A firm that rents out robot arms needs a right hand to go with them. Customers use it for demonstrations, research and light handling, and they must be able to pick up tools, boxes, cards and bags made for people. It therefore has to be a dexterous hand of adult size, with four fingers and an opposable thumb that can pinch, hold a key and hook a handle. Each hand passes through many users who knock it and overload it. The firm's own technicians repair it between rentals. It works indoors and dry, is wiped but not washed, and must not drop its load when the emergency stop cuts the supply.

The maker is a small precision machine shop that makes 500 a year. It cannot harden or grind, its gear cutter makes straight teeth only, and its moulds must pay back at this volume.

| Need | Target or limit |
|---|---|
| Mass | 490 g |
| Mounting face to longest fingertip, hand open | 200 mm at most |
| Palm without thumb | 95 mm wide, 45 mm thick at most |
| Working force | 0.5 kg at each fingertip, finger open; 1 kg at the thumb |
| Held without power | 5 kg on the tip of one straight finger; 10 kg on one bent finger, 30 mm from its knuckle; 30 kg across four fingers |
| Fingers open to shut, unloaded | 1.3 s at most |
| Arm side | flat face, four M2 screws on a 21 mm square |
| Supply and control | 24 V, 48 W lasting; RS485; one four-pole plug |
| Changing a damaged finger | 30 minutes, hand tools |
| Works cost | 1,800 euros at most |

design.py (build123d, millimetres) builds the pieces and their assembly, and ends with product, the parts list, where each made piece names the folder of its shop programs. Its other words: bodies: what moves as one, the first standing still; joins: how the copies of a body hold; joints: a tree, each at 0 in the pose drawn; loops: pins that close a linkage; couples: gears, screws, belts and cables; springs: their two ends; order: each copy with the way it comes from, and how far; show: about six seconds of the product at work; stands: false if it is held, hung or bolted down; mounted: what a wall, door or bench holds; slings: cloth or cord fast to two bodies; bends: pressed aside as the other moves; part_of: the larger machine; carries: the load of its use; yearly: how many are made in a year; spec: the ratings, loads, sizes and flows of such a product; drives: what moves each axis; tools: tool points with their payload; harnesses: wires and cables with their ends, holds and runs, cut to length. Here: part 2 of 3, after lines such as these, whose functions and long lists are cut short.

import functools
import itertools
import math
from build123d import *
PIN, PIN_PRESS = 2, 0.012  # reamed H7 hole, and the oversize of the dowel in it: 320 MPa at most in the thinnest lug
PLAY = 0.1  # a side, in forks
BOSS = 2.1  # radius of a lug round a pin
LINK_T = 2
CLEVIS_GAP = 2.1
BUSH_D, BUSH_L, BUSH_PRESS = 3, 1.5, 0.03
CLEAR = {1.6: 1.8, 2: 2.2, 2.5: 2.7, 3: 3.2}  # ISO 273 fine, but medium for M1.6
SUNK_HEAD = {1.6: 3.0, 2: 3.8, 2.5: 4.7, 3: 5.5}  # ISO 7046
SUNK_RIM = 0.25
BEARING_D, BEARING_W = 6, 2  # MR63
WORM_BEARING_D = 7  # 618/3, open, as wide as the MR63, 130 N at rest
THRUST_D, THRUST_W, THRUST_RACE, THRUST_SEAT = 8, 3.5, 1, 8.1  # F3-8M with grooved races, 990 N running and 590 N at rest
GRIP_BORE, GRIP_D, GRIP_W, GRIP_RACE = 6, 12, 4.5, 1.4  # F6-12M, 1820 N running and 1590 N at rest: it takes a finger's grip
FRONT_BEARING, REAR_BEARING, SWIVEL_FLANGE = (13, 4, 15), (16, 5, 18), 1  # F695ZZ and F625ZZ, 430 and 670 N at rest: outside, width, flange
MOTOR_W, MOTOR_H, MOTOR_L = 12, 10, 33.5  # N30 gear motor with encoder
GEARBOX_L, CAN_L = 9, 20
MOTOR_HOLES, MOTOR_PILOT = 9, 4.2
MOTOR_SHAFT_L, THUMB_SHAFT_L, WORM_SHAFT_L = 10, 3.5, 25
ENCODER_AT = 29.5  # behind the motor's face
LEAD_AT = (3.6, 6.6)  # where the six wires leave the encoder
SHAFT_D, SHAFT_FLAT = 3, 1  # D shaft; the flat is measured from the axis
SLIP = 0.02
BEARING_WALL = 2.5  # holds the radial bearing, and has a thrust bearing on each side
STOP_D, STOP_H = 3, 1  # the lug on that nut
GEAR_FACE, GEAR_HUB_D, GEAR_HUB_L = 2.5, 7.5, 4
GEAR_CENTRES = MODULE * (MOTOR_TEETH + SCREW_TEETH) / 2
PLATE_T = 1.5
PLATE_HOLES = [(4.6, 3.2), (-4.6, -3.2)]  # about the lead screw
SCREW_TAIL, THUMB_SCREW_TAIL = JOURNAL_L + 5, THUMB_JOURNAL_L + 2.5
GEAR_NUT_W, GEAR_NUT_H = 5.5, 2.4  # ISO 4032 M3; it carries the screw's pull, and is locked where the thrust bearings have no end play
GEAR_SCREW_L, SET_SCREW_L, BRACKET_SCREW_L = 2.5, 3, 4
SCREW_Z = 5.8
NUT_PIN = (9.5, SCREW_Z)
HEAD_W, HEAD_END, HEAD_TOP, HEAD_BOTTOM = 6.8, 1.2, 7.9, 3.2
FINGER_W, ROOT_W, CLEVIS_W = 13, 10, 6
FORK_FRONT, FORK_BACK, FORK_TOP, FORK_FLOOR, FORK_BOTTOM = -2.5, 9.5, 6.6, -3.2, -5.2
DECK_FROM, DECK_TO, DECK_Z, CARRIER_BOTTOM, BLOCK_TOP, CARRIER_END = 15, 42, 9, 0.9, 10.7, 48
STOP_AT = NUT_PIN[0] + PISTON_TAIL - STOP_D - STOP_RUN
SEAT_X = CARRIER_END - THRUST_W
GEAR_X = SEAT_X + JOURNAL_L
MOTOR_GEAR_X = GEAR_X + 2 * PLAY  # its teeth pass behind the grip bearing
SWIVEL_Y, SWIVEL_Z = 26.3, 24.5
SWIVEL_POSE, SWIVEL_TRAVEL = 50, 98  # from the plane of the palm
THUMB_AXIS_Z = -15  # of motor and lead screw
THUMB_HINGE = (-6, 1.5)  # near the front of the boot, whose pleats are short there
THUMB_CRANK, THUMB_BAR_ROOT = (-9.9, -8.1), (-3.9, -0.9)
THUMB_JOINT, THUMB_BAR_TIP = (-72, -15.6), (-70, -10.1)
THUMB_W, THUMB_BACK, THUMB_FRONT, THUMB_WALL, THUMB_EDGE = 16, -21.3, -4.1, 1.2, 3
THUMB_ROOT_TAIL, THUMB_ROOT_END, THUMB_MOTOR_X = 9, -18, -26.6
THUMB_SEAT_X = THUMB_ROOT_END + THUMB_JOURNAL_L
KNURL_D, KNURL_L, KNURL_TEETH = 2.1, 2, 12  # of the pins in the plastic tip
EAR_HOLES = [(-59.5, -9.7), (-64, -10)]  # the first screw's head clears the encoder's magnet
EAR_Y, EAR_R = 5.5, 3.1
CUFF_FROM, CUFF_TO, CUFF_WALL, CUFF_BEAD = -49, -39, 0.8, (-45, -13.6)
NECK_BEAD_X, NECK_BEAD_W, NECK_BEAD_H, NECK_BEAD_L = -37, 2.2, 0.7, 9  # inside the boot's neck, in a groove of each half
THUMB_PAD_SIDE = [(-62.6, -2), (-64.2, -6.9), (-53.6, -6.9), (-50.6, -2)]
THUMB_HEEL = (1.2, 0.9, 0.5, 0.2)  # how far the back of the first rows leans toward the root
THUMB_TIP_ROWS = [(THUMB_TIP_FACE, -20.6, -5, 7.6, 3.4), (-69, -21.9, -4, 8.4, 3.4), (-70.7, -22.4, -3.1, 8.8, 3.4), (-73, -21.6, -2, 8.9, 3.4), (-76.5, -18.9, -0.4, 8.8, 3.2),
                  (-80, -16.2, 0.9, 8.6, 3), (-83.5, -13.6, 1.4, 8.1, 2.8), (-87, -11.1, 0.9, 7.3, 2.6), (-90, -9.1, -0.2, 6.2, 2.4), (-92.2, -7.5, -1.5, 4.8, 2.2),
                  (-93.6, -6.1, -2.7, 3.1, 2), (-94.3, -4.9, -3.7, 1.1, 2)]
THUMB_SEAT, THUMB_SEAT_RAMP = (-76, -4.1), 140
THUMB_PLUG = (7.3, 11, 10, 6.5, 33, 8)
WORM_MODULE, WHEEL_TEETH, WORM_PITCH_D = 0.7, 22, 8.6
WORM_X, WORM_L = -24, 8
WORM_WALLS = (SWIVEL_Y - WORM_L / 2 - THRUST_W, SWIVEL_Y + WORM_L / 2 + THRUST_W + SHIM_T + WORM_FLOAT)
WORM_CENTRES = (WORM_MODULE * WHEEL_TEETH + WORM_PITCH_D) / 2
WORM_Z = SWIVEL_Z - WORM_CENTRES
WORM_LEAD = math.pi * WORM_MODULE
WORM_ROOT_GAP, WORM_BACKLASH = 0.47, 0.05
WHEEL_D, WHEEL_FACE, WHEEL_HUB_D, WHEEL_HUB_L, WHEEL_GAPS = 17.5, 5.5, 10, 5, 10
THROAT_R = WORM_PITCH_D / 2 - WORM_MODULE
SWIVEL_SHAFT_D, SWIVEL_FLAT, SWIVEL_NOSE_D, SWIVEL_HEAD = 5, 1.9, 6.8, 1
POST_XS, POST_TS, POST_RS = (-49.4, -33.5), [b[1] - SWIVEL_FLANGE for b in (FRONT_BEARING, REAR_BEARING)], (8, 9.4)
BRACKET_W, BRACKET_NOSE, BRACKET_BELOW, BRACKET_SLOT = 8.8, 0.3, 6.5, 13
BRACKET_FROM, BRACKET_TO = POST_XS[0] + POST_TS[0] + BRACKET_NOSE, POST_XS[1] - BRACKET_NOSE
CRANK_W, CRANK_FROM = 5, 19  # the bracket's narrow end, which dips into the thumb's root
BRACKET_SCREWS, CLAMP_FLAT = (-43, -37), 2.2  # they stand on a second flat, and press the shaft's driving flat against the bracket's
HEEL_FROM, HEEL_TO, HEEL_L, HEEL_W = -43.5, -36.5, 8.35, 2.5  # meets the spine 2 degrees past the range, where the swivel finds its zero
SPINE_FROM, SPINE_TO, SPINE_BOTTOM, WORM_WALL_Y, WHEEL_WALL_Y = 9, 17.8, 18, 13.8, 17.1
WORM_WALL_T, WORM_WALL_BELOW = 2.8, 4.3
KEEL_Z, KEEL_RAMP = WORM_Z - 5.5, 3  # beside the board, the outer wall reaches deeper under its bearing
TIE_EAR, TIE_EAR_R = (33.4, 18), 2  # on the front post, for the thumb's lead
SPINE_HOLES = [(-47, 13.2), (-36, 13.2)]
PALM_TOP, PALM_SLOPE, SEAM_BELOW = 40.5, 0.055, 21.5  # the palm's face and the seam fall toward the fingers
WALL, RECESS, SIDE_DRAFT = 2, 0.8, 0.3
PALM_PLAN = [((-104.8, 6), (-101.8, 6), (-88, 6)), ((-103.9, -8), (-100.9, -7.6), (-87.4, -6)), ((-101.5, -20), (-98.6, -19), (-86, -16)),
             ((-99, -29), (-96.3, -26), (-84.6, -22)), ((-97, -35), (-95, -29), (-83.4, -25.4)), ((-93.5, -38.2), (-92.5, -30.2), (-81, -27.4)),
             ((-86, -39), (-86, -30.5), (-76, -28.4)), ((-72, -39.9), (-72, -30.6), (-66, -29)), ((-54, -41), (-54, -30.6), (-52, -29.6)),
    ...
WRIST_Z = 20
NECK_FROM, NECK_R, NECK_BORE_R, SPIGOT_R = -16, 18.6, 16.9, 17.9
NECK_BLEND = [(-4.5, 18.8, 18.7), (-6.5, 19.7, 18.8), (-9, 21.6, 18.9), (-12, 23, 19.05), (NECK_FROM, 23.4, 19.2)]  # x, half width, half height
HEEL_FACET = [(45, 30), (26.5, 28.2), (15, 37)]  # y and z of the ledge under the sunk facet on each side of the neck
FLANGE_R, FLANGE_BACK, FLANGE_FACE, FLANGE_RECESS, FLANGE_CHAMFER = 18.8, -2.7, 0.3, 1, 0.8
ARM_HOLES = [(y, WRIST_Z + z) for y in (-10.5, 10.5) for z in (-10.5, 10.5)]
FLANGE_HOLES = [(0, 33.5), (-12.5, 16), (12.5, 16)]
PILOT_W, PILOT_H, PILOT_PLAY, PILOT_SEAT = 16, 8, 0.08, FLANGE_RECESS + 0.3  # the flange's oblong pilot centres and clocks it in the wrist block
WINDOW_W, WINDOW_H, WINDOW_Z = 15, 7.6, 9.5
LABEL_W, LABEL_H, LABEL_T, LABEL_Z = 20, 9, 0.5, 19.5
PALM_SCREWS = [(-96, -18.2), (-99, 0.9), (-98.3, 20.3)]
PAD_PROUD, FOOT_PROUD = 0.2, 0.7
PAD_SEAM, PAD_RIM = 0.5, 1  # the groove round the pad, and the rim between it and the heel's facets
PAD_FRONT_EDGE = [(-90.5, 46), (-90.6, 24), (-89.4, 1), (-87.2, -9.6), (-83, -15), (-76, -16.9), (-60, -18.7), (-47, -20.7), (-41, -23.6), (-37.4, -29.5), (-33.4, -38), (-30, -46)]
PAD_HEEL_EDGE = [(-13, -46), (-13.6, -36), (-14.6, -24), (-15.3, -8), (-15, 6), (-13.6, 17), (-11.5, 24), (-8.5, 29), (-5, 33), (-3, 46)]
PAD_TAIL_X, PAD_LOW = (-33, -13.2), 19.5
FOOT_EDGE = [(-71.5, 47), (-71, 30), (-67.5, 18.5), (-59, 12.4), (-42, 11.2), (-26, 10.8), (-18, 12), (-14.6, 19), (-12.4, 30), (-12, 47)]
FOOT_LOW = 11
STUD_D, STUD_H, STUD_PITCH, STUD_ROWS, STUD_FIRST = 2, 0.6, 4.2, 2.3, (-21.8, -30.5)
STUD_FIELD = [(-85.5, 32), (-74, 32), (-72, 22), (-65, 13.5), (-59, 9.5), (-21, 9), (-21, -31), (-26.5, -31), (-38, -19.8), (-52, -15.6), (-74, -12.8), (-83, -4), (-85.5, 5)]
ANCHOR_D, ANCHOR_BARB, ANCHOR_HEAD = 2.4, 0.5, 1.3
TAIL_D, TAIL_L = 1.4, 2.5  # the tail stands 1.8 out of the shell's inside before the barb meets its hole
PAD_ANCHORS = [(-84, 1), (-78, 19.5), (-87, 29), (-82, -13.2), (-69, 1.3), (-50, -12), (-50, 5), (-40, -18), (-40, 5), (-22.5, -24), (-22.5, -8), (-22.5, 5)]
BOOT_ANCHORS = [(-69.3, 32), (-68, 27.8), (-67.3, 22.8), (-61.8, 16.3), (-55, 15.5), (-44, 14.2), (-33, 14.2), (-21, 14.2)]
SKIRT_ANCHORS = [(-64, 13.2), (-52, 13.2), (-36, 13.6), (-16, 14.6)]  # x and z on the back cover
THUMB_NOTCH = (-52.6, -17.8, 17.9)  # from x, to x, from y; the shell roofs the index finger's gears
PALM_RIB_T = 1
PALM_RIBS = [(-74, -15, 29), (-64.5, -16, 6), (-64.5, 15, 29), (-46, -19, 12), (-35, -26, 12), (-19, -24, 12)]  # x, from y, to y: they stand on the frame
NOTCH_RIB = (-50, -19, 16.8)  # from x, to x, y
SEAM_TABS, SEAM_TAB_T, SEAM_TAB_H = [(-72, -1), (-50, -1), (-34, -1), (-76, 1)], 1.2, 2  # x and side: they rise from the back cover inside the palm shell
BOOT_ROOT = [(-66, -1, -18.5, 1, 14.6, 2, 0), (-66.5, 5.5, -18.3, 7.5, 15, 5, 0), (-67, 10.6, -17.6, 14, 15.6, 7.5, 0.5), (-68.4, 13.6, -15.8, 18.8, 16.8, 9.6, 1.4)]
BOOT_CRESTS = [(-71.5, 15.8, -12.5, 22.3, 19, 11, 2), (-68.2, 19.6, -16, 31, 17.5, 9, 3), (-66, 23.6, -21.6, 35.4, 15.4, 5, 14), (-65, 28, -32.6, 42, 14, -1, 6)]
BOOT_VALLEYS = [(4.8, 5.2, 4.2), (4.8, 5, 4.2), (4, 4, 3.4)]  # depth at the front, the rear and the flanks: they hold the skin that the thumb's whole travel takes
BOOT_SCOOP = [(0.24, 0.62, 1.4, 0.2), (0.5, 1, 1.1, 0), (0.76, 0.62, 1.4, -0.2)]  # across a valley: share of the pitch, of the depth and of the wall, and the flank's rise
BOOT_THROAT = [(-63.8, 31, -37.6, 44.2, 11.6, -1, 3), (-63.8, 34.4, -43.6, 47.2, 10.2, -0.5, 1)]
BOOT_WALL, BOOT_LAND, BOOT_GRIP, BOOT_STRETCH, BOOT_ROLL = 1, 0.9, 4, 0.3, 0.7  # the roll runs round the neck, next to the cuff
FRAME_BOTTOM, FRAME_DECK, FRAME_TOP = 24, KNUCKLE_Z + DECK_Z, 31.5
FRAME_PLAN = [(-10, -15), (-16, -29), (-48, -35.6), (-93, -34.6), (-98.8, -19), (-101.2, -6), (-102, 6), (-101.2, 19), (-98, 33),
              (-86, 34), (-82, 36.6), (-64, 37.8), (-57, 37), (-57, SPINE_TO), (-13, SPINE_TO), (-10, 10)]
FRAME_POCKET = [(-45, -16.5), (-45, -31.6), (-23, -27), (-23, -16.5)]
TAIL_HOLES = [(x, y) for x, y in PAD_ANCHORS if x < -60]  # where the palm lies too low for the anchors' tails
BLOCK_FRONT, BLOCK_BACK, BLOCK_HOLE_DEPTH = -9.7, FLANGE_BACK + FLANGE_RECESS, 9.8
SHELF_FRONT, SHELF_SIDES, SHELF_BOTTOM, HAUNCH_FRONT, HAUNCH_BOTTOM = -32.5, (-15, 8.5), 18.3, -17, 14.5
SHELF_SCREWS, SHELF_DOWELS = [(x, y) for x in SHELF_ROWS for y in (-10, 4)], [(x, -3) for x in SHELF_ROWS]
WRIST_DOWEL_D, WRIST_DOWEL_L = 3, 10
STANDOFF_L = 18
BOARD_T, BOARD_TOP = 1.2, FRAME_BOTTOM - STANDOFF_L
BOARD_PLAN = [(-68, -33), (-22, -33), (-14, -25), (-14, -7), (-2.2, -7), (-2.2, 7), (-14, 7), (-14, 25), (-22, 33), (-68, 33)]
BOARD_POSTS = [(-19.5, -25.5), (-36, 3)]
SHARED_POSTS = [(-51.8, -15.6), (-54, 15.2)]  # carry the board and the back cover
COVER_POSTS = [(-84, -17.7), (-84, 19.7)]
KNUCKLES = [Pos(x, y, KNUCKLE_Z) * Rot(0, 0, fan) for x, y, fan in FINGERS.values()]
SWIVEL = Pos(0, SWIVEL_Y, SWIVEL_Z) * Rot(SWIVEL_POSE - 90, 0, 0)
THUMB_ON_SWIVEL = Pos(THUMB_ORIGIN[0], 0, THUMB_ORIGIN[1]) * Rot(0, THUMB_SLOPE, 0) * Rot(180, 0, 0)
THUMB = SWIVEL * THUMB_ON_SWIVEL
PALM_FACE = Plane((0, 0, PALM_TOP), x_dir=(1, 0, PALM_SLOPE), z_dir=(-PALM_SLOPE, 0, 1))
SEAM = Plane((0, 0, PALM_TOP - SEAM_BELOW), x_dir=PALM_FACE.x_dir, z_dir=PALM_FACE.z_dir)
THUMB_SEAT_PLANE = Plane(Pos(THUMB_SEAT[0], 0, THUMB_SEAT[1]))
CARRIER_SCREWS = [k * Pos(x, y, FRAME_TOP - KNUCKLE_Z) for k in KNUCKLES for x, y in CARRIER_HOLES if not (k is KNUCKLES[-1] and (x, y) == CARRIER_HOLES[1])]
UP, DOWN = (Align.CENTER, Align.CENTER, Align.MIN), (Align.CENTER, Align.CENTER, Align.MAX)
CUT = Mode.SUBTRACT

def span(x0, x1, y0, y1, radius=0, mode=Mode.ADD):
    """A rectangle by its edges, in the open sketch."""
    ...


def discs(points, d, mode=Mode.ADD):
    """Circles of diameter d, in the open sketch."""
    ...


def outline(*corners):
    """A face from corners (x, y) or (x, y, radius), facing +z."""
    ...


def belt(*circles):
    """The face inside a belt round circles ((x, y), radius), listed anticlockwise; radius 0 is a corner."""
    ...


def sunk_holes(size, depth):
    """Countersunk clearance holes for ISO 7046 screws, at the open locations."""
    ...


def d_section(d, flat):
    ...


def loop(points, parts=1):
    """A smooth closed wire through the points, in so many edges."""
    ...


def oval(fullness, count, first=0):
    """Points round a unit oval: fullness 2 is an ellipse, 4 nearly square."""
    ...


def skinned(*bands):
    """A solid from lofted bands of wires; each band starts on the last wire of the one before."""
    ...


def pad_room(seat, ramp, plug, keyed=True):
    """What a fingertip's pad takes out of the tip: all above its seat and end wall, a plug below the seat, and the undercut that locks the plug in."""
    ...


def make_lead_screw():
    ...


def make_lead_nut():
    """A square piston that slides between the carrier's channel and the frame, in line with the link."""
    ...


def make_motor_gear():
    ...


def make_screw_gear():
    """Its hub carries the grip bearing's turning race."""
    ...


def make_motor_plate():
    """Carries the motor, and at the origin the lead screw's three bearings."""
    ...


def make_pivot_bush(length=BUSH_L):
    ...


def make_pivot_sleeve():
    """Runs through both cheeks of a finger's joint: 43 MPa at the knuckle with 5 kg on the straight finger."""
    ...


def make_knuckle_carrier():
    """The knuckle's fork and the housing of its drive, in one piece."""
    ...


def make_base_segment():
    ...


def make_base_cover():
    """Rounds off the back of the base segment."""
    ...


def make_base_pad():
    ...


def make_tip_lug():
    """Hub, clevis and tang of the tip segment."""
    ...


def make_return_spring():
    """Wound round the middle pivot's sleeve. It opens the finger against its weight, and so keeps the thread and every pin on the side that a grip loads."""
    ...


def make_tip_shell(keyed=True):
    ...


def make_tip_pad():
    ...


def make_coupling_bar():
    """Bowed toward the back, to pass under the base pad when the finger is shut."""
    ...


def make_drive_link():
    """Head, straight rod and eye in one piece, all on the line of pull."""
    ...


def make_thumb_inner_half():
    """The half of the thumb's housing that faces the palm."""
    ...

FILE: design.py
def make_thumb_outer_half():
    with BuildPart() as half:
        add(make_thumb_inner_half())
        mirror(about=Plane.XZ, mode=Mode.REPLACE)
    return half.part


def make_thumb_ear():
    """Its straight edge lies against the housing's front wall, which lines up the two ears."""
    wall = THUMB_FRONT - THUMB_WALL
    with BuildPart() as ear:
        with BuildSketch():
            add(belt((THUMB_JOINT, EAR_R), ((-62.8, -17.5), 2), ((-62.8, -14.5), 2)))
            add(outline((-57.5, wall, 0.5), (-63.7, wall, 0.5), (-66.7, -11, 2), (-66.7, -15), (-60.8, -15), (-60.8, -12), (-57.5, -12, 1)))  # cut away beside the encoder's magnet
            discs([THUMB_JOINT], BUSH_D, CUT)
            discs(EAR_HOLES, CLEAR[1.6], CUT)
        extrude(amount=PLATE_T)
    return ear.part


def round_thumb(more):
    """The housing's section, grown by more."""
    with BuildSketch(Plane.YZ) as section:
        span(-THUMB_W / 2 - more, THUMB_W / 2 + more, THUMB_BACK - more, THUMB_FRONT + more, THUMB_EDGE + more)
    return section.sketch


def make_thumb_cuff():
    with BuildPart() as cuff:
        extrude(Pos(CUFF_FROM, 0, 0) * round_thumb(CUFF_WALL), CUFF_TO - CUFF_FROM)
        with BuildSketch(Plane.XZ.offset(-THUMB_W / 2)):  # raised bead on its side
            with Locations(CUFF_BEAD):
                SlotOverall(7.4, 1.8)
        extrude(amount=-CUFF_WALL - 0.5)
        extrude(round_thumb(0), -70, mode=CUT)
    return cuff.part


def make_thumb_pad():
    with BuildPart() as pad:
        extrude(round_thumb(CUFF_WALL), -70)
        extrude(round_thumb(0), -70, mode=CUT)
        with BuildSketch(Plane.XZ):
            add(outline(THUMB_PAD_SIDE[0], (*THUMB_PAD_SIDE[1], 1), (*THUMB_PAD_SIDE[2], 1.5), THUMB_PAD_SIDE[3]))
        extrude(amount=THUMB_W, both=True, mode=Mode.INTERSECT)
    return pad.part


@functools.cache
def thumb_tip_body():
    rows = itertools.zip_longest(THUMB_TIP_ROWS, THUMB_HEEL, fillvalue=0)
    return Solid.make_loft([loop([(x + lean * (c + 0.3), w * s, (z0 + z1) / 2 - c * (z1 - z0) / 2) for c, s in oval(n, 20, 1)]) for (x, z0, z1, w, n), lean in rows])


def thumb_tip_slots():
    """Three drafted slots, for the two ears and the coupling bar; the ears' slots open toward the heel."""
    floor, ear_y = THUMB_JOINT[0] - EAR_R - 0.3, EAR_Y - PLATE_T / 2
    with BuildPart() as slots:
        for y, width, back, heel, front in ((ear_y, PLATE_T, -17.4, -25.6, -8), (-ear_y, PLATE_T, -17.4, -25.6, -8), (0, CLEVIS_GAP, -17.6, -20, -6.4)):
            half = width / 2 + PLAY
            with BuildSketch(Plane.YZ.offset(floor)):
                span(y - half, y + half, back, front)
            with BuildSketch(Plane.YZ.offset(floor + 11)):
                span(y - half - 0.12, y + half + 0.12, heel, front + 0.12)
            loft()
    return slots.part


def make_thumb_tip(holes=PIN, keyed=True):
    with BuildPart() as tip:
        add(thumb_tip_body())
        add(pad_room(THUMB_SEAT_PLANE, THUMB_SEAT_RAMP, THUMB_PLUG, keyed), mode=CUT)
        add(thumb_tip_slots(), mode=CUT)
        with BuildSketch(Plane.XZ):
            discs([THUMB_JOINT, THUMB_BAR_TIP], holes)
        extrude(amount=THUMB_W, both=True, mode=CUT)
    return tip.part


def make_thumb_tip_pad():
    with BuildPart() as pad:
        add(thumb_tip_body())
        add(pad_room(THUMB_SEAT_PLANE, THUMB_SEAT_RAMP, THUMB_PLUG), mode=Mode.INTERSECT)
    return pad.part


# ================================================================ thumb swivel
def on_bracket(point):
    """A point of the thumb's side view, in the bracket's."""
    p = (THUMB_ON_SWIVEL * Pos(point[0], 0, point[1])).position
    return p.X, p.Z


def make_swivel_bracket():
    """Carries the thumb's hinge, and the pins on which its link and its coupling bar pull."""
    front, rear, half, low = BRACKET_FROM, BRACKET_TO, BRACKET_W / 2, -BRACKET_BELOW
    pivot, crank, bar = map(on_bracket, (THUMB_HINGE, THUMB_CRANK, THUMB_BAR_ROOT))
    with BuildPart() as bracket:
        with BuildSketch(Plane.XZ):
            add(outline((front, low), (rear, low), (rear, half), (front, pivot[1])))
            add(belt((pivot, 2.7), ((front, POST_RS[0] + 1), 0), ((rear, half), 0), (crank, BOSS)))
            discs([pivot, crank, bar], PIN, CUT)
        extrude(amount=half, both=True)
        with BuildSketch(Plane.XZ.offset(-half)):  # heel
            add(outline((HEEL_FROM - 2, 0), (HEEL_FROM - 2, low), (HEEL_FROM, low, 1.6), (HEEL_FROM, -HEEL_L), (HEEL_TO, -HEEL_L), (HEEL_TO, low, 1.6), (HEEL_TO + 2, low), (HEEL_TO + 2, 0)))
        extrude(amount=HEEL_W)
        with BuildSketch(Plane.YZ):  # slot for link and bar, and the cheeks of the crank
            span(-CLEVIS_GAP / 2, CLEVIS_GAP / 2, BRACKET_SLOT, 30)
            span(CRANK_W / 2, half, CRANK_FROM, 30)
            span(-half, -CRANK_W / 2, CRANK_FROM, 30)
        extrude(amount=POST_XS[0], mode=CUT)
        with BuildSketch(Plane.YZ.offset((front + rear) / 2)):  # noses bear on the inner rings
            Circle(SWIVEL_NOSE_D / 2)
        extrude(amount=(rear - front) / 2 + BRACKET_NOSE - SLIP, both=True)
        extrude(Plane.YZ * d_section(SWIVEL_SHAFT_D + SLIP, SWIVEL_FLAT + SLIP), POST_XS[0], mode=CUT)
        with Locations(*[(x, 0, 0) for x in BRACKET_SCREWS]):
            Cylinder(3 / 2, BRACKET_BELOW, align=DOWN, mode=CUT)
    return bracket.part


SHAFT_FROM = POST_XS[0] - SWIVEL_FLANGE
SHAFT_TO = WORM_X + WHEEL_FACE / 2 + WHEEL_HUB_L
CLAMP_FLAT_ENDS = (BRACKET_SCREWS[0] - 2 - SHAFT_FROM, BRACKET_SCREWS[1] + 2 - SHAFT_FROM)
WHEEL_NOSE = POST_XS[1] + REAR_BEARING[1] - WORM_X
WHEEL_SET_SCREW = (WHEEL_FACE + WHEEL_HUB_L) / 2
WHEEL_TURNS = [(k - (WHEEL_GAPS - 1) / 2) * 360 / WHEEL_TEETH - SWIVEL_POSE for k in range(WHEEL_GAPS)]
WORM_OUTER_Y = WORM_WALLS[1] + WORM_WALL_T


def make_swivel_shaft():
    with BuildPart() as shaft:
        Cylinder(SWIVEL_SHAFT_D / 2, SHAFT_TO - SHAFT_FROM, align=UP)
        chamfer(shaft.edges().sort_by(Axis.Z)[-1], 0.3)
        Cylinder(SWIVEL_NOSE_D / 2, SWIVEL_HEAD, align=DOWN)
        with BuildSketch(Plane.YZ):  # the driving flat, and the one for the bracket's screws
            span(SWIVEL_FLAT, 5, FRONT_BEARING[1], SHAFT_TO - SHAFT_FROM)
            span(-5, -CLAMP_FLAT, *CLAMP_FLAT_ENDS)
        extrude(amount=5, both=True, mode=CUT)
    return shaft.part


def wheel_gap(z):
    """The room that the worm's thread rolls out between two teeth of its wheel, on +x and at z from the wheel's middle."""
    pitch, tip, flank, rise = WORM_PITCH_D / 2, WORM_PITCH_D / 2 + WORM_MODULE, math.tan(math.radians(20)), WORM_LEAD / math.tau

    def touch(depth, side):
        """Where the wheel meets the point of the thread that lies so deep below the worm's axis."""
        r = math.hypot(depth, z)
        y = side * (WORM_LEAD / 4 + WORM_BACKLASH / 2 - (r - pitch) * flank) + rise * math.asin(z / r)
        meeting = (depth - pitch) / (side * flank * depth / r + rise * z / r ** 2)
        return Vector(WORM_CENTRES - depth, meeting).rotate(Axis.Z, math.degrees((y - meeting) / (WORM_CENTRES - pitch)))

    deepest, shallowest = math.sqrt(tip ** 2 - z ** 2), THROAT_R - WORM_MODULE / 4
    root = WORM_CENTRES - deepest - WORM_MODULE / 4
    with BuildSketch(Plane.XY.offset(z)) as gap:
        with BuildLine():
            low, high = [Spline(*[touch(deepest + (shallowest - deepest) * f, side) for f in (0, 0.3, 0.5, 0.75, 1)]) for side in (-1, 1)]
            Polyline(low @ 0, (low @ 0).normalized() * root, (high @ 0).normalized() * root, high @ 0)
            Line(low @ 1, high @ 1)
        make_face()
    return gap.sketch


def make_worm_wheel():
    """A throated sector: its teeth wrap the worm and bear along lines, at 330 MPa under the rated torque and 420 at the limit."""
    with BuildPart() as gap:
        loft([wheel_gap(k * (WHEEL_FACE / 2 + PLAY) / 3) for k in range(-3, 4)])
    with BuildPart() as wheel:
        with BuildSketch(Plane.XZ):
            span(0, WHEEL_D / 2, -WHEEL_FACE / 2, WHEEL_FACE / 2)
            discs([(WORM_CENTRES, 0)], 2 * THROAT_R, CUT)
        revolve(axis=Axis.Z)
        for turn in WHEEL_TURNS:
            add(Rot(0, 0, turn) * gap.part, mode=CUT)
        Cylinder(SWIVEL_NOSE_D / 2, -WHEEL_NOSE, align=DOWN)
        Cylinder(WHEEL_HUB_D / 2, WHEEL_FACE / 2 + WHEEL_HUB_L, align=UP)
        extrude(d_section(SWIVEL_SHAFT_D + SLIP, SWIVEL_FLAT + SLIP), 10, both=True, mode=CUT)
        with Locations(Plane((0, WHEEL_HUB_D / 2, WHEEL_SET_SCREW), z_dir=(0, 1, 0))):
            Hole(3 / 2, WHEEL_HUB_D / 2)
    return wheel.part


def make_worm():
    """One start, right hand; its lead angle, under 5 degrees, locks it."""
    tip, root = WORM_PITCH_D / 2 + WORM_MODULE, WORM_PITCH_D / 2 - 1.25 * WORM_MODULE
    mouth = WORM_ROOT_GAP / 2 + (tip + 0.2 - root) * math.tan(math.radians(20))
    with BuildPart() as groove:
        with BuildLine():
            Helix(WORM_LEAD, WORM_LEAD, root)
        with BuildSketch(Plane.XZ):
            add(outline((root, -WORM_ROOT_GAP / 2), (tip + 0.2, -mouth), (tip + 0.2, mouth), (root, WORM_ROOT_GAP / 2)))
        sweep(is_frenet=True)
    with BuildPart() as worm:
        Cylinder(tip, WORM_L, rotation=(0, 0, 90))
        for turn in range(-3, 3):
            add(Pos(0, 0, turn * WORM_LEAD) * groove.part, mode=CUT)
        extrude(d_section(SHAFT_D + SLIP, SHAFT_FLAT + SLIP), WORM_L, both=True, mode=CUT)
    return worm.part


WORM_PLATE = Plane((WORM_X, WORM_WALL_Y - BEARING_WALL, WORM_Z + GEAR_CENTRES), x_dir=(-1, 0, 0), z_dir=(0, 1, 0))


def make_swivel_housing():
    axis, rear, bottom = (SWIVEL_Y, SWIVEL_Z), POST_XS[1], WORM_Z - WORM_WALL_BELOW
    bilge = [(WORM_WALLS[1], KEEL_Z), (WORM_OUTER_Y - 2, KEEL_Z), (WORM_OUTER_Y, bottom + 3)]  # follows the back cover
    with BuildPart() as housing:
        with BuildSketch(Plane.YZ.offset(POST_XS[0])):  # spine under the frame
            span(SPINE_FROM, SPINE_TO, SPINE_BOTTOM, FRAME_DECK)
        extrude(amount=rear - POST_XS[0])
        with BuildSketch(Plane.YZ.offset(POST_XS[0])):  # front post, with an ear for a cable tie
            add(belt((axis, POST_RS[0]), ((SPINE_TO + 0.2, FRAME_DECK), 0), ((WORM_WALL_Y, FRAME_DECK), 0), ((WORM_WALL_Y, SPINE_BOTTOM), 0), ((SPINE_TO, SPINE_BOTTOM), 0)))
            add(belt((axis, POST_RS[0]), (TIE_EAR, TIE_EAR_R)))
            discs([TIE_EAR], CLEAR[2], CUT)
        extrude(amount=POST_TS[0])
        with BuildSketch(Plane.YZ.offset(rear)):  # rear post, on the bulkhead that takes the worm's thrust
            discs([axis], 2 * POST_RS[1])
            add(outline((WORM_WALL_Y, bottom), (WORM_WALLS[1] - KEEL_RAMP, bottom), *bilge, (WORM_OUTER_Y, SPINE_BOTTOM - PLAY), (SWIVEL_Y + POST_RS[1], SWIVEL_Z), (SWIVEL_Y, FRAME_DECK), (WORM_WALL_Y, FRAME_DECK)))
        extrude(amount=POST_TS[1])
        with BuildSketch(Plane.YZ.offset(rear)):  # the worm's two walls
            span(WORM_WALL_Y, WHEEL_WALL_Y, bottom, FRAME_DECK)
            span(WORM_WALL_Y, WORM_WALLS[0], bottom, SPINE_BOTTOM - PLAY)
        extrude(amount=WORM_X + FINGER_W / 2 - rear)
        with BuildSketch(Plane.YZ.offset(rear)):
            add(outline(*bilge, (WORM_OUTER_Y, SPINE_BOTTOM - PLAY), (WORM_WALLS[1], SPINE_BOTTOM - PLAY)))
        extrude(amount=WORM_X + WORM_WALL_BELOW - rear)
        for x, thick, bearing in zip(POST_XS, POST_TS, (FRONT_BEARING, REAR_BEARING)):
            with BuildSketch(Plane.YZ.offset(x)):
                discs([axis], bearing[0])
            extrude(amount=thick, mode=CUT)
        with Locations(Plane((WORM_X, 0, WORM_Z), z_dir=(0, -1, 0))):
            Hole(WORM_BEARING_D / 2, WORM_OUTER_Y)
        with BuildSketch(WORM_PLATE):
            discs(PLATE_HOLES, 1.6)
        extrude(amount=BEARING_WALL + WHEEL_WALL_Y - WORM_WALL_Y, mode=CUT)
        with Locations(*[(x, y, FRAME_DECK) for x, y in SPINE_HOLES]):
            Hole(3 / 2)
    return housing.part


# ================================================================ palm
def seam_z(x):
    return PALM_TOP - SEAM_BELOW + PALM_SLOPE * x


@functools.cache
def palm_body(inset=0, side=0):
    """The palm's skin, drawn in by inset. side 1 or -1: only what lies above or below the seam."""
    seam = [Vector(row[0]) for row in PALM_PLAN]
    inward = [(seam[(k + 1) % len(seam)] - seam[k - 1]).normalized().rotate(Axis.Z, 90) for k in range(len(seam))]
    rim = [p + n * inset for p, n in zip(seam, inward)]

    def shoulder(angle):
        points = []
        for p, start, n, row in zip(seam, rim, inward, PALM_PLAN):
            crown = Vector(row[1])
            q = crown + (start + n * SIDE_DRAFT - crown) * math.cos(angle)
            points.append((q.X, q.Y, seam_z(q.X) + SEAM_BELOW - inset - ((p - crown).length * 1.1 - inset) * (1 - math.sin(angle))))
        return loop(points, 9)

    def belly(angle):
        points = []
        for start, row in zip(rim, PALM_PLAN):
            q = Vector(row[2]) + (start - Vector(row[2])) * math.cos(angle) * (1 - 0.04 * math.sin(angle))
            points.append((q.X, q.Y, inset + (seam_z(start.X) - inset) * (1 - math.sin(angle))))
        return loop(points, 9)

    quarter = [math.pi / 2 * k / 6 for k in range(7)]
    below, above = [belly(a) for a in quarter[::-1]], [shoulder(a) for a in quarter]
    bands = [below, [below[-1], above[0]], above]
    return skinned(*{0: bands, 1: bands[1:], -1: bands[:1]}[side])


def neck(*profile):
    """A body of revolution about the wrist's axis, through (x, radius)."""
    with BuildPart() as body:
        with BuildSketch(Plane.XY.offset(WRIST_Z)):
            add(outline((profile[0][0], 0), *profile, (profile[-1][0], 0)))
        revolve(axis=Axis((0, 0, WRIST_Z), (1, 0, 0)))
    return body.part


def foot_field():
    """Where the boot's foot lies on the shells."""
    with BuildPart() as field:
        with BuildSketch(Plane.XY.offset(FOOT_LOW)):
            with BuildLine():
                Spline(*FOOT_EDGE)
                Line(FOOT_EDGE[-1], FOOT_EDGE[0])
            make_face()
        extrude(amount=40, dir=(0, 0, 1))
    return field.part


def pad_field(more=0):
    """Where the palm pad lies, and more all round: the face of the palm, and a tail down the little finger's side."""
    front_edge, heel_edge = [(x - more, y - 0.8 * more) for x, y in PAD_FRONT_EDGE], [(x + more, y) for x, y in PAD_HEEL_EDGE]
    front, rear, low = PAD_TAIL_X[0] - more, PAD_TAIL_X[1] + more, PAD_LOW - more
    with BuildPart() as field:
        with BuildSketch(Plane.XY.offset(low)):
            with BuildLine():
                Spline(*front_edge)
                Line(front_edge[-1], heel_edge[0])
                Spline(*heel_edge)
                Line(heel_edge[-1], front_edge[0])
            make_face()
        extrude(amount=30, dir=(0, 0, 1))
        with BuildSketch(Plane.XZ.offset(30)):  # the tail's round end
            add(outline((-50, 0), (0, 0), (0, 32), (rear + 1, 32), (rear - 0.8, low + 0.3, 4 + more), (front + 2.4, low + 0.3, 6 + more), (front - 0.8, 32), (-50, 32)))
        extrude(amount=20, mode=CUT)
    return field.part


def heel_field():
    """The sunk facets between the pad and the neck."""
    with BuildPart() as field:
        with BuildSketch(Plane.YZ):
            outer, knee, inner = HEEL_FACET
            add(outline(outer, (*knee, 4), inner, (inner[0] - 8, 45), (outer[0], 45)))
            mirror(about=Plane.YZ)
        extrude(amount=NECK_FROM)
        add(pad_field(PAD_SEAM + PAD_RIM), mode=CUT)
    return field.part


def thumb_notch():
    x0, x1, y0 = THUMB_NOTCH
    with BuildPart() as notch:
        with BuildSketch(Plane.XY.offset(45)):
            span(x0, x1, y0, 60, 2.5)
        extrude(amount=-35, taper=1)
    return notch.part


def finger_gates():
    """Stepped gaps in the front wall, for each carrier and its link."""
    wide, narrow, step, top = FINGER_W / 2 + 0.3, HEAD_W / 2 + 0.4, FORK_TOP + 0.3, DECK_Z + 0.5
    with BuildPart() as gates:
        with BuildSketch(*[Plane(k * Plane.YZ.offset(5).location) for k in KNUCKLES]):
            add(outline((-wide - 0.3, -10), (wide + 0.3, -10), (wide, step), (narrow + 0.1, step), (narrow, top, 1), (-narrow, top, 1), (-narrow - 0.1, step), (-wide, step)))
        extrude(amount=11.5)
    return gates.part


def half_shell(side):
    """Skin and neck on one side of the seam, hollowed, with the seats of pad and boot."""
    with BuildPart() as seats:
        add(foot_field())
        if side > 0:
            add(pad_field(PAD_SEAM))
        add(palm_body(RECESS), mode=CUT)
    with BuildPart() as collar:
        for x, wide, high in ((FLANGE_BACK, NECK_R, NECK_R), *NECK_BLEND):
            with BuildSketch(Plane((x, 0, WRIST_Z), x_dir=(0, 0, -side), z_dir=(1, 0, 0))):
                add(Face(loop([(high * c, wide * s) for c, s in oval(2, 24)])))
        loft()
        add(neck((FLANGE_BACK - 1, SPIGOT_R), (BLOCK_BACK - 0.1, SPIGOT_R)))
        split(bisect_by=SEAM, keep=Keep.TOP if side > 0 else Keep.BOTTOM)
    with BuildPart() as shell:
        add(palm_body(0, side))
        if side > 0:
            add(heel_field() - palm_body(RECESS), mode=CUT)
        add(collar.part)
        add(palm_body(WALL, side), mode=CUT)
        add(neck((NECK_FROM, NECK_BORE_R), (1, NECK_BORE_R)), mode=CUT)
        add(seats.part, mode=CUT)
    return shell.part


def palm_screw_z(x):
    return PALM_TOP + PALM_SLOPE * x - 0.15

def anchor_places(points):
    """On the floor of the recess, square to the palm's face."""
    return [PALM_FACE.offset(-RECESS).location * Pos(x, y) for x, y in points]


def skirt_places():
    """Where the boot's skirt is anchored in the back cover's side."""
    hits = [palm_body(RECESS).find_intersection_points(Axis((x, 60, z), (0, -1, 0)))[0] for x, z in SKIRT_ANCHORS]
    return [Plane(point, z_dir=normal).location for point, normal in hits]


def anchor():
    """A barb under the silicone, with a tail by which pliers pull it through from the shell's inside."""
    r, wall = ANCHOR_D / 2, WALL - RECESS + 0.02
    with BuildPart() as tail:
        with BuildSketch(Plane.XZ):
            add(outline((0, 0.3), (r, 0.3), (r, -wall), (r + ANCHOR_BARB, -wall), (r + ANCHOR_BARB, -wall - 0.3), (TAIL_D / 2, -wall - ANCHOR_HEAD),
                        (TAIL_D / 2 - 0.1, -wall - ANCHOR_HEAD - TAIL_L), (0, -wall - ANCHOR_HEAD - TAIL_L)))
        revolve(axis=Axis.Z)
    return tail.part


def make_palm_shell():
    with BuildPart() as ribs:
        with BuildSketch(Plane.XY.offset(FRAME_TOP)):
            for x, y0, y1 in PALM_RIBS:
                span(x - PALM_RIB_T / 2, x + PALM_RIB_T / 2, y0, y1)
            x0, x1, y = NOTCH_RIB
            span(x0, x1, y - PALM_RIB_T / 2, y + PALM_RIB_T / 2)
        extrude(amount=10, taper=-0.6)
        split(bisect_by=PALM_FACE.offset(0.3 - WALL), keep=Keep.BOTTOM)
    with BuildPart() as shell:
        add(half_shell(1))
        for x, y in PALM_SCREWS:
            with Locations((x, y, FRAME_TOP)):
                Cone(2.7, 2.8, palm_screw_z(x) - 1 - FRAME_TOP, align=UP)
            with Locations((x, y, palm_screw_z(x))):
                sunk_holes(2.5, 5)
        add(ribs.part)
        with Locations(*anchor_places(PAD_ANCHORS + BOOT_ANCHORS)):
            Hole(ANCHOR_D / 2, WALL)
        add(thumb_notch(), mode=CUT)
        add(finger_gates(), mode=CUT)
    return shell.part


COVER_SEAT = 3.2  # under the heads of its screws


def magnet_room():
    """The front wall is thinned where the middle finger's encoder magnet turns behind it."""
    with BuildPart() as room:
        with BuildSketch(Plane(KNUCKLES[2]).offset(SCREW_Z - GEAR_CENTRES - MOTOR_H / 2)):
            span(CARRIER_END - MOTOR_L - 1, DECK_FROM + 2, -MOTOR_H / 2, MOTOR_H / 2, 1)
        extrude(amount=MOTOR_H / 2, taper=-1)
    return room.part


def back_cover_moulding():
    with BuildPart() as cover:
        add(half_shell(-1))
        add(magnet_room(), mode=CUT)
        for x, side in SEAM_TABS:
            top, foot = seam_z(x), seam_z(x) - 8
            wall, bilge = (abs(palm_body(WALL).find_intersection_points(Axis((x, 60 * side, z), (0, -side, 0)))[0][0].Y) for z in (top + 0.1, foot))
            with BuildSketch(Plane.YZ.offset(x)):
                profile = [(wall - 0.4, top + SEAM_TAB_H), (wall - 1.3, top + SEAM_TAB_H), (bilge + 0.3, foot), (wall + 0.6, top - 3), (wall + 0.6, top - PLAY), (wall - PLAY, top - PLAY)]
                add(outline(*[(side * y, z) for y, z in profile]))
            extrude(amount=SEAM_TAB_T / 2, both=True)
        for posts, top in ((SHARED_POSTS, BOARD_TOP - BOARD_T), (COVER_POSTS, BOARD_TOP)):
            with Locations(*[(x, y, 1.2) for x, y in posts]):
                Cone(3.5, 3.3, top - 1.2, align=UP)
            with Locations(*[(x, y, COVER_SEAT) for x, y in posts]):
                Cone(2.35, 2.2, COVER_SEAT + 1, align=DOWN, mode=CUT)
                Hole(1.2)
    return cover.part


def make_back_cover():
    with BuildPart() as cover:
        add(back_cover_moulding())
        with Locations(*skirt_places()):
            Hole(ANCHOR_D / 2, WALL)
    return cover.part


def stud_places():
    field = outline(*STUD_FIELD)
    spots = [(STUD_FIRST[0] - STUD_PITCH * (k + row % 2 / 2), STUD_FIRST[1] + STUD_ROWS * row) for row in range(28) for k in range(16)]
    return [spot for spot in spots if field.is_inside(spot)]


def make_palm_pad():
    with BuildPart() as pad:
        add(palm_body(-PAD_PROUD))
        add(pad_field(), mode=Mode.INTERSECT)
        add(foot_field(), mode=CUT)
        add(palm_body(RECESS), mode=CUT)
        with BuildSketch(PALM_FACE):
            discs(stud_places(), STUD_D)
        extrude(amount=PAD_PROUD + STUD_H)
        add([place * anchor() for place in anchor_places(PAD_ANCHORS)])
    return pad.part


def pleat(row):
    """One ring of the boot: an oval that sags at its flanks, as the palm's edge under it does."""
    x0, r0, x1, r1, half, sag, lift = row
    points = []
    for c, s in oval(2.6, 24):
        f = (1 + c) / 2
        r = r0 + (r1 - r0) * f - sag * (math.hypot(s, 0.3) - 0.3) / 0.75 + lift * s * (1 + s) / 2 * f * f
        points.append((SWIVEL * Pos(x0 + (x1 - x0) * f, -half * s, r)).position)
    return loop(points, 4)


def boot_neck(x, more):
    middle, half = (THUMB_BACK + THUMB_FRONT) / 2, (THUMB_FRONT - THUMB_BACK) / 2
    return loop([(THUMB * Pos(x, (THUMB_W / 2 + more) * s, middle - (half + more) * c)).position for c, s in oval(6, 24)], 4)


def boot_body(wall=0):
    """The pleated skin or, with a wall, the room inside it, which runs past both ends."""
    def moved(row, front, rear, flank, rise=0):
        return (row[0] + front, row[1] + rise, row[2] - rear, row[3] + rise, row[4] - flank, *row[5:])

    def ring(row, inset, rise=0):
        return pleat(moved(row, inset, inset, inset, rise))

    lands = [[ring(row, 2.4 * wall, way * (BOOT_LAND - 0.5 * wall) / 2) for way in (-1, 1)] for row in BOOT_CRESTS]
    sole = ring((*BOOT_ROOT[0][:5], 0, 0), wall, -5 - wall)
    bands = [[sole, *(ring(row, wall * (1.1 + 0.15 * k)) for k, row in enumerate(BOOT_ROOT)), lands[0][0]], lands[0]]
    for k, depths in enumerate(BOOT_VALLEYS):
        between = lambda f: [a + (b - a) * f for a, b in zip(*BOOT_CRESTS[k:k + 2])]
        scoop = [ring(moved(between(f), *(d * part for d in depths)), wall * thick, rise * (1 - 3.5 * wall)) for f, part, thick, rise in BOOT_SCOOP]
        bands += [[lands[k][1], *scoop, lands[k + 1][0]], lands[k + 1]]
    grip = [boot_neck(x, -BOOT_STRETCH if wall else CUFF_WALL + PLAY + roll) for x, roll in ((CUFF_TO + BOOT_GRIP, 0), (NECK_BEAD_X, BOOT_ROLL), (CUFF_TO - wall, 0))]
    bands += [[lands[-1][1], *(ring(row, wall * thick, -wall * drop) for row, (thick, drop) in zip(BOOT_THROAT, ((1.3, 0.9), (1.1, 0.5)))), grip[0]], grip]
    return skinned(*bands)


def boot_skin():
    """Foot and pleats as one body."""
    with BuildPart() as skin:
        add(palm_body(-FOOT_PROUD))
        add(foot_field(), mode=Mode.INTERSECT)
        add(boot_body())
    return skin.part


def boot_anchors():
    return [place * anchor() for place in anchor_places(BOOT_ANCHORS) + skirt_places()]


def neck_beads():
    """They lie in the grooves of the thumb's housing, and keep the boot's neck from sliding."""
    with BuildPart() as beads:
        with Locations(*[THUMB * Pos(NECK_BEAD_X, side * THUMB_W / 2, (THUMB_BACK + THUMB_FRONT) / 2) for side in (-1, 1)]):
            Box(NECK_BEAD_W - 2 * PLAY, 2 * (NECK_BEAD_H - SLIP), NECK_BEAD_L)
    return list(beads.solids())


def make_boot():
    with BuildPart() as boot:
        add(boot_skin())
        add(palm_body(RECESS), mode=CUT)
        add(boot_body(BOOT_WALL), mode=CUT)
        add(boot_anchors() + neck_beads())
    return boot.part


def make_frame():
    with BuildPart() as frame:
        with BuildSketch(Plane.XY.offset(FRAME_BOTTOM)):
            add(outline(*[(x, y, 3.2) for x, y in FRAME_PLAN]))
        extrude(amount=FRAME_TOP - FRAME_BOTTOM)
        beds = [Plane(k).offset(DECK_Z) for k in KNUCKLES]
        with BuildSketch(*beds):  # a bed for each carrier
            span(0, CARRIER_END, -FINGER_W / 2 - PLAY, FINGER_W / 2 + PLAY)
        with BuildSketch(Plane.XY.offset(FRAME_DECK)):  # bed of the swivel housing, and a pocket to save weight
            span(POST_XS[0] - 1.2, WORM_X + FINGER_W / 2 + 1.2, SPINE_FROM - 1.2, 30, 3.2)
            add(outline(*[(x, y, 3.2) for x, y in FRAME_POCKET]))
        extrude(amount=-10, mode=CUT)
        with BuildSketch(*beds):  # windows for the nut's lug, which stops at the front end, and for plate, gear and gear nut
            with Locations((DECK_TO, 0)):
                SlotOverall(2 * (DECK_TO - STOP_AT), STOP_D + 0.8)
            span(DECK_TO - 1.7, GEAR_X + GEAR_FACE + 0.7, -FINGER_W / 2 - PLAY, FINGER_W / 2 + PLAY, 1.6)
            span(SEAT_X, SEAT_X + SCREW_TAIL + 0.7, -THRUST_D / 2, THRUST_D / 2, 1.6)
        extrude(amount=10, both=True, mode=CUT)
        with Locations(*CARRIER_SCREWS):
            sunk_holes(2, 3)
        with Locations(*[(x, y, FRAME_TOP) for x, y in SPINE_HOLES]):
            sunk_holes(3, 3)
        with Locations(*[(x, y, FRAME_TOP) for x, y in PALM_SCREWS]):
            Hole(2.5 / 2)
        with Locations(*[(x, y, FRAME_TOP) for x, y in BOARD_POSTS + SHARED_POSTS + COVER_POSTS]):
            Hole(2 / 2)
        with BuildSketch(Plane.XY.offset(FRAME_TOP)):
            discs(SHELF_SCREWS, CLEAR[3])
            discs(SHELF_DOWELS, WRIST_DOWEL_D + SLIP)
            discs(TAIL_HOLES, CLEAR[2])
        extrude(amount=-10, mode=CUT)
    return frame.part


def make_wrist_block():
    """Fills the neck, and reaches under the frame with a shelf."""
    with BuildPart() as block:
        with BuildSketch(Plane.YZ.offset(BLOCK_FRONT)):
            discs([(0, WRIST_Z)], 2 * (NECK_BORE_R - PLAY))
            span(-WINDOW_W / 2, WINDOW_W / 2, 0, WINDOW_Z + WINDOW_H / 2 + 0.5, 2.1, CUT)
        extrude(amount=BLOCK_BACK - BLOCK_FRONT)
        with BuildSketch(Plane.XZ.offset(-SHELF_SIDES[0])):
            span(SHELF_FRONT, BLOCK_FRONT, SHELF_BOTTOM, FRAME_BOTTOM)
            span(HAUNCH_FRONT, BLOCK_FRONT, HAUNCH_BOTTOM, FRAME_BOTTOM)
        extrude(amount=SHELF_SIDES[0] - SHELF_SIDES[1])
        with Locations(*[(x, y, FRAME_BOTTOM) for x, y in SHELF_SCREWS + SHELF_DOWELS]):
            Hole(3 / 2)
        with BuildSketch(Plane.YZ.offset(BLOCK_BACK)):
            with Locations((0, WRIST_Z)):
                SlotOverall(PILOT_W, PILOT_H)
        extrude(amount=-PILOT_SEAT, mode=CUT)
        with Locations(Plane.YZ.offset(BLOCK_BACK)):
            with Locations(*ARM_HOLES, *FLANGE_HOLES):
                Hole(2 / 2, BLOCK_HOLE_DEPTH)
    return block.part


def make_wrist_flange():
    """Its rim closes over the neck's spigot and holds the rear ends of both shells."""
    with BuildPart() as flange:
        with BuildSketch(Plane.YZ.offset(FLANGE_BACK)):
            discs([(0, WRIST_Z)], 2 * FLANGE_R)
        extrude(amount=FLANGE_FACE - FLANGE_BACK)
        chamfer(flange.edges().sort_by(Axis.X)[-1], FLANGE_CHAMFER)
        with BuildSketch(Plane.YZ.offset(FLANGE_BACK)):
            discs([(0, WRIST_Z)], 2 * (SPIGOT_R + PLAY))
            with Locations((0, WRIST_Z)):
                SlotOverall(PILOT_W - PILOT_PLAY, PILOT_H - PILOT_PLAY, mode=CUT)
        extrude(amount=FLANGE_RECESS, mode=CUT)
        face = Plane.YZ.offset(FLANGE_FACE)
        with BuildSketch(face):
            with Locations((0, WINDOW_Z)):
                RectangleRounded(WINDOW_W, WINDOW_H, 1.6)  # Molex Nano-Fit 4 plug; its grip and latch stand outside the face
        extrude(amount=-5, mode=CUT)
        with BuildSketch(face):
            with Locations((0, LABEL_Z)):
                RectangleRounded(LABEL_W + 0.4, LABEL_H + 0.4, 1.1)
        extrude(amount=-LABEL_T, mode=CUT)
        with Locations(face):
            with Locations(*FLANGE_HOLES):
                sunk_holes(2, 5)
            with Locations(*ARM_HOLES):
                Hole(CLEAR[2] / 2)
    return flange.part


def make_rating_plate():
    with BuildPart() as plate:
        with BuildSketch():
            RectangleRounded(LABEL_W, LABEL_H, 1)
        extrude(amount=LABEL_T)
    return plate.part


def make_main_board():
    with BuildPart() as board:
        with BuildSketch():
            add(outline(*[(x, y, 1) for x, y in BOARD_PLAN]))
            discs(BOARD_POSTS + SHARED_POSTS, CLEAR[2], CUT)
        extrude(amount=BOARD_T)
    return board.part


# ================================================================ bought parts
def make_gear_motor():
    """N30 gear motor: face on z = 0, shaft toward +z, encoder at the rear."""
    with BuildPart() as motor:
        Box(MOTOR_W, MOTOR_H, 1.5, align=DOWN)
        with Locations((0, 0, -8)):
            Box(MOTOR_W, MOTOR_H, 1, align=DOWN)
        with Locations((4.9, -3.9, -0.5), (-4.9, 3.9, -0.5)):
            Cylinder(1, 8, align=DOWN)
        with Locations((-1.8, -1.8, -8.2)):
            Cylinder(2.9, 3.2, align=UP)
        Cylinder(2, 0.8, align=UP)
        Cylinder(SHAFT_D / 2 + 0.03, 4, mode=CUT)
        with GridLocations(MOTOR_HOLES, 0, 2, 1):
            Cylinder(0.8, 4, mode=CUT)
        with BuildSketch(Plane.XY.offset(-GEARBOX_L)):
            Circle(MOTOR_W / 2)
            Rectangle(MOTOR_W + 1, MOTOR_H, mode=Mode.INTERSECT)
        extrude(amount=-CAN_L)
        with Locations((0, 0, -GEARBOX_L - CAN_L)):
            Cylinder(2.5, 4, align=DOWN)
        with BuildSketch(Plane.XY.offset(-ENCODER_AT)):
            Rectangle(MOTOR_W, MOTOR_H)
            with Locations(LEAD_AT):
                Rectangle(4.4, 3.2)
        extrude(amount=-1)
        with Locations((0, 0, -MOTOR_L)):
            Cylinder(3.8, 2, align=UP)
    return motor.part


def motor_shaft(length):
    with BuildPart() as shaft:
        with Locations((0, 0, -4.5)):
            Cylinder(3.5, 2.8, align=UP)
            Cylinder(SHAFT_D / 2, 5.5, align=UP)
        extrude(d_section(SHAFT_D, SHAFT_FLAT), length)
    return shaft.part


def make_motor_shaft():
    return motor_shaft(MOTOR_SHAFT_L)


def make_short_motor_shaft():
    return motor_shaft(THUMB_SHAFT_L)


def make_long_motor_shaft():
    return motor_shaft(WORM_SHAFT_L)


def bearing_ring(bore, outside, width, flange_d=0, flange=0):
    with BuildPart() as ring:
        Cylinder(outside / 2, width, align=UP)
        if flange:
            Cylinder(flange_d / 2, flange, align=UP)
        Hole(bore / 2)
    return ring.part


def bearing_rings(bore, outside, width, *flange):
    shoulder = bore + max(1.3, (outside - bore) / 4)
    return bearing_ring(bore, shoulder, width), bearing_ring(shoulder + 0.2, outside, width, *flange)


def thrust_races(bore, outside, width, washer):
    """The fixed washer of a thrust bearing, on z = 0; and the caged balls and the turning washer that lie on it."""
    with BuildPart() as race:
        with Locations((0, 0, width)):
            Cylinder(outside / 2 - 0.1, washer, align=DOWN)
            Cylinder(outside / 2 - 0.4, width - washer - SLIP, align=DOWN)
            Hole(bore / 2)
    return bearing_ring(bore + 0.2, outside, washer), race.part


def screw(d, length, head):
    """Shank toward -z. A "sunk" head lies below z = 0, a "pan" or "cap" head above it."""
    top = {"sunk": 0, "pan": 0.8 * d, "cap": d}[head]
    with BuildPart() as part:
        with BuildSketch(Plane.XZ):
            r = SUNK_HEAD[d] / 2
            crown = {"sunk": [(d / 2, d / 2 - r - SUNK_RIM), (r, -SUNK_RIM), (r, 0)], "pan": [(d / 2, 0), (d, 0), (d, top, 0.45 * d)], "cap": [(d / 2, 0), (r, 0), (r, top, 0.2)]}[head]
            add(outline((0, -length), (0.38 * d, -length), (d / 2, 0.12 * d - length), *crown, (0, top)))
        revolve(axis=Axis.Z)
        if head == "cap":
            with BuildSketch(Plane.XY.offset(top)):
                RegularPolygon(1.25 if d == 3 else 0.75, 6, major_radius=False)
            extrude(amount=-0.55 * d, mode=CUT)
        else:
            with BuildSketch(Plane.XZ, Plane.YZ):  # cross recess
                add(outline((-0.55 * d, top), (-0.15 * d, top - d / 2), (0.15 * d, top - d / 2), (0.55 * d, top)))
            extrude(amount=0.12 * d, both=True, mode=CUT)
    return part.part


def dowel(length, d=PIN + PIN_PRESS):
    with BuildPart() as pin:
        Cylinder(d / 2, length, align=UP)
        chamfer(pin.edges().filter_by(GeomType.CIRCLE), 0.2)
    return pin.part


def make_knurled_pin():
    with BuildPart() as pin:
        add(dowel(THUMB_W))
        with BuildSketch(Plane.XY.offset(0.3)):
            with PolarLocations(KNURL_D / 2 - 0.25, KNURL_TEETH):
                RegularPolygon(0.25, 6)
        extrude(amount=KNURL_L - 0.3)
    return pin.part


def set_screw(d, length, key):
    with BuildPart() as part:
        Cylinder(d / 2, length, align=DOWN)
        chamfer(part.edges().sort_by(Axis.Z)[0], 0.3)
        with BuildSketch():
            RegularPolygon(key / 2, 6, major_radius=False)
        extrude(amount=-1.2, mode=CUT)
    return part.part


def make_gear_nut():
    with BuildPart() as nut:
        with BuildSketch():
            RegularPolygon(GEAR_NUT_W / 2, 6, major_radius=False)
            Circle(SHAFT_D / 2, mode=CUT)
        extrude(amount=GEAR_NUT_H)
        with BuildSketch(Plane.XZ):
            add(outline((0, 0), (GEAR_NUT_W / 2, 0), (GEAR_NUT_W / 2 + 1.5, GEAR_NUT_H / 2), (GEAR_NUT_W / 2, GEAR_NUT_H), (0, GEAR_NUT_H)))
        revolve(axis=Axis.Z, mode=Mode.INTERSECT)
    return nut.part


def make_standoff():
    with BuildPart() as standoff:
        with BuildSketch():
            RegularPolygon(2, 6, major_radius=False)
        extrude(amount=STANDOFF_L)
        Cylinder(1, STANDOFF_L + 4, align=UP)
        Cylinder(1, 7, align=UP, mode=CUT)
    return standoff.part


# ================================================================ places
def facing(origin, z_dir, x_dir=None):
    return Plane(origin, x_dir=x_dir, z_dir=z_dir).location


def across(point, y):
    """At a point of a side view, with the piece's z toward -y and its y up."""
    return facing((point[0], y, point[1]), (0, -1, 0), (1, 0, 0))


def along(x, z=SCREW_Z):
    """On a finger's lead screw, with the piece's z toward the wrist and its y up."""
    return facing((x, 0, z), (1, 0, 0), (0, 1, 0))


def in_thumb(x):
    """On the thumb's lead screw, with the piece's z toward the tip."""
    return THUMB * facing((x, 0, THUMB_AXIS_Z), (-1, 0, 0), (0, -1, 0))


SIDES = (1, -1)
MOTOR_Z = SCREW_Z - GEAR_CENTRES
MESH = Rot(0, 0, 180)  # the set screws face the back cover
FINGER_MOTORS = [k * along(CARRIER_END, MOTOR_Z) * Rot(0, 0, 180) for k in KNUCKLES]
THUMB_MOTOR = THUMB * along(THUMB_MOTOR_X, THUMB_AXIS_Z)
SWIVEL_MOTOR = WORM_PLATE.location * Pos(0, -GEAR_CENTRES)
WORM_TURN = Rot(0, 0, 90)  # the wheel's middle tooth stands in its groove
WORM = facing((WORM_X, SWIVEL_Y, WORM_Z), (0, 1, 0), (-1, 0, 0))
PLATES = [*(k * along(CARRIER_END) for k in KNUCKLES), WORM_PLATE.location]
JOURNALS = [*(k * along(SEAT_X) for k in KNUCKLES), in_thumb(THUMB_SEAT_X)]
SCREW_BEARINGS = [journal * Pos(0, 0, THRUST_W + (BEARING_WALL - BEARING_W) / 2) for journal in JOURNALS]
WORM_THRUSTS = [facing((WORM_X, y, WORM_Z), (0, s, 0)) for y, s in zip(WORM_WALLS, SIDES)]
THRUSTS = [*(journal * facing((0, 0, THRUST_W), (0, 0, -1)) for journal in JOURNALS), in_thumb(THUMB_ROOT_END + THRUST_W), *WORM_THRUSTS]
GRIPS = [k * along(GEAR_X - GRIP_W) for k in KNUCKLES]
WORM_BEARINGS = [place * Pos(0, 0, -BEARING_W - 2 * PLAY) for place in WORM_THRUSTS]
SWIVEL_BEARINGS = [SWIVEL * facing((x, 0, 0), (s, 0, 0)) for x, s in zip((SHAFT_FROM, WORM_X + WHEEL_NOSE), SIDES)]
BUSHED = [(THUMB_HINGE, MOTOR_W / 2), (THUMB_JOINT, EAR_Y)]

if __name__ == "__main__":
    carrier, base, base_cover, base_pad = make_knuckle_carrier(), make_base_segment(), make_base_cover(), make_base_pad()
    tip_lug, tip_shell, tip_pad = make_tip_lug(), make_tip_shell(), make_tip_pad()
    bar, link, spring, sleeve, bush, ear = make_coupling_bar(), make_drive_link(), make_return_spring(), make_pivot_sleeve(), make_pivot_bush(), make_thumb_ear()
    spindle, lead_nut, motor_gear, screw_gear, plate = make_lead_screw(), make_lead_nut(), make_motor_gear(), make_screw_gear(), make_motor_plate()
    motor, shaft, gear_nut, standoff = make_gear_motor(), make_motor_shaft(), make_gear_nut(), make_standoff()
    inner_ring, outer_ring = bearing_rings(SHAFT_D, BEARING_D, BEARING_W)
    worm_inner, worm_outer = bearing_rings(SHAFT_D, WORM_BEARING_D, BEARING_W)
    housing_race, shaft_race = thrust_races(SHAFT_D, THRUST_D, THRUST_W, THRUST_RACE)
    grip_housing_race, grip_shaft_race = thrust_races(GRIP_BORE, GRIP_D, GRIP_W, GRIP_RACE)
    swivel_inner, swivel_outer = bearing_rings(SWIVEL_SHAFT_D, *FRONT_BEARING, SWIVEL_FLANGE)
    wheel_inner, wheel_outer = bearing_rings(SWIVEL_SHAFT_D, *REAR_BEARING, SWIVEL_FLANGE)
    gear_screw, bracket_screw = set_screw(2, GEAR_SCREW_L, 0.9), set_screw(3, BRACKET_SCREW_L, 1.5)
    pin = {length: dowel(length) for length in (4, 5, 6, 8, 10, 12, 14)}
    knurled_pin = make_knurled_pin()
    motor_screw, thumb_motor_screw, plate_screw, ear_screw = screw(1.6, 4, "sunk"), screw(1.6, 3, "sunk"), screw(1.6, 6, "sunk"), screw(1.6, 4, "cap")
    sunk_screw, half_screw, palm_screw = screw(2, 6, "sunk"), screw(2, 5, "sunk"), screw(2.5, 8, "sunk")
    spine_screw, wrist_screw, wrist_dowel = screw(3, 8, "sunk"), screw(3, 12, "cap"), dowel(WRIST_DOWEL_L, WRIST_DOWEL_D + PIN_PRESS)
    arm_screw, cover_screw, worm_plate_screw = screw(2, 6, "cap"), screw(2, 6, "pan"), screw(1.6, 5, "cap")
    assembly = Compound(children=[
        Location() * make_frame(),  # Frame-1
        Location() * make_palm_shell(),  # Palm shell-1
        Location() * make_back_cover(),  # Back cover-1
        Location() * make_palm_pad(),  # Palm pad-1
        Location() * make_boot(),  # Boot-1
        Location() * make_wrist_block(),  # Wrist block-1
        Location() * make_wrist_flange(),  # Wrist flange-1
        along(FLANGE_FACE - LABEL_T, LABEL_Z) * make_rating_plate(),  # Rating plate-1
        Pos(0, 0, BOARD_TOP - BOARD_T) * make_main_board(),  # Main board-1
        *[k * carrier for k in KNUCKLES],  # Knuckle carrier
        *[k * base for k in KNUCKLES],  # Base segment
        *[k * base_cover for k in KNUCKLES],  # Base cover
        *[k * base_pad for k in KNUCKLES],  # Base pad
        *[k * tip_lug for k in KNUCKLES],  # Tip lug
        *[k * tip_shell for k in KNUCKLES],  # Tip shell
        *[k * tip_pad for k in KNUCKLES],  # Tip pad
        *[k * across((0, 0), LINK_T / 2) * bar for k in KNUCKLES],  # Coupling bar
        *[k * link for k in KNUCKLES],  # Drive link
        *[k * spring for k in KNUCKLES],  # Return spring
        *[k * Pos(NUT_PIN[0], 0, SCREW_Z) * lead_nut for k in KNUCKLES],  # Lead nut
        *[k * along(SEAT_X) * spindle for k in KNUCKLES],  # Lead screw
        *[k * along(GEAR_X) * screw_gear for k in KNUCKLES],  # Screw gear
        *[k * along(GEAR_X + GEAR_FACE) * gear_nut for k in KNUCKLES],  # Gear nut
        in_thumb(THUMB_ROOT_END) * gear_nut,  # Gear nut-5
        *[k * along(MOTOR_GEAR_X, MOTOR_Z) * MESH * motor_gear for k in KNUCKLES],  # Motor gear
        *[k * facing((MOTOR_GEAR_X - GEAR_HUB_L / 2, 0, MOTOR_Z - SHAFT_FLAT - GEAR_SCREW_L), (0, 0, -1)) * gear_screw for k in KNUCKLES],  # Gear screw
        *[k * along(CARRIER_END, MOTOR_Z) * MESH * shaft for k in KNUCKLES],  # Motor shaft
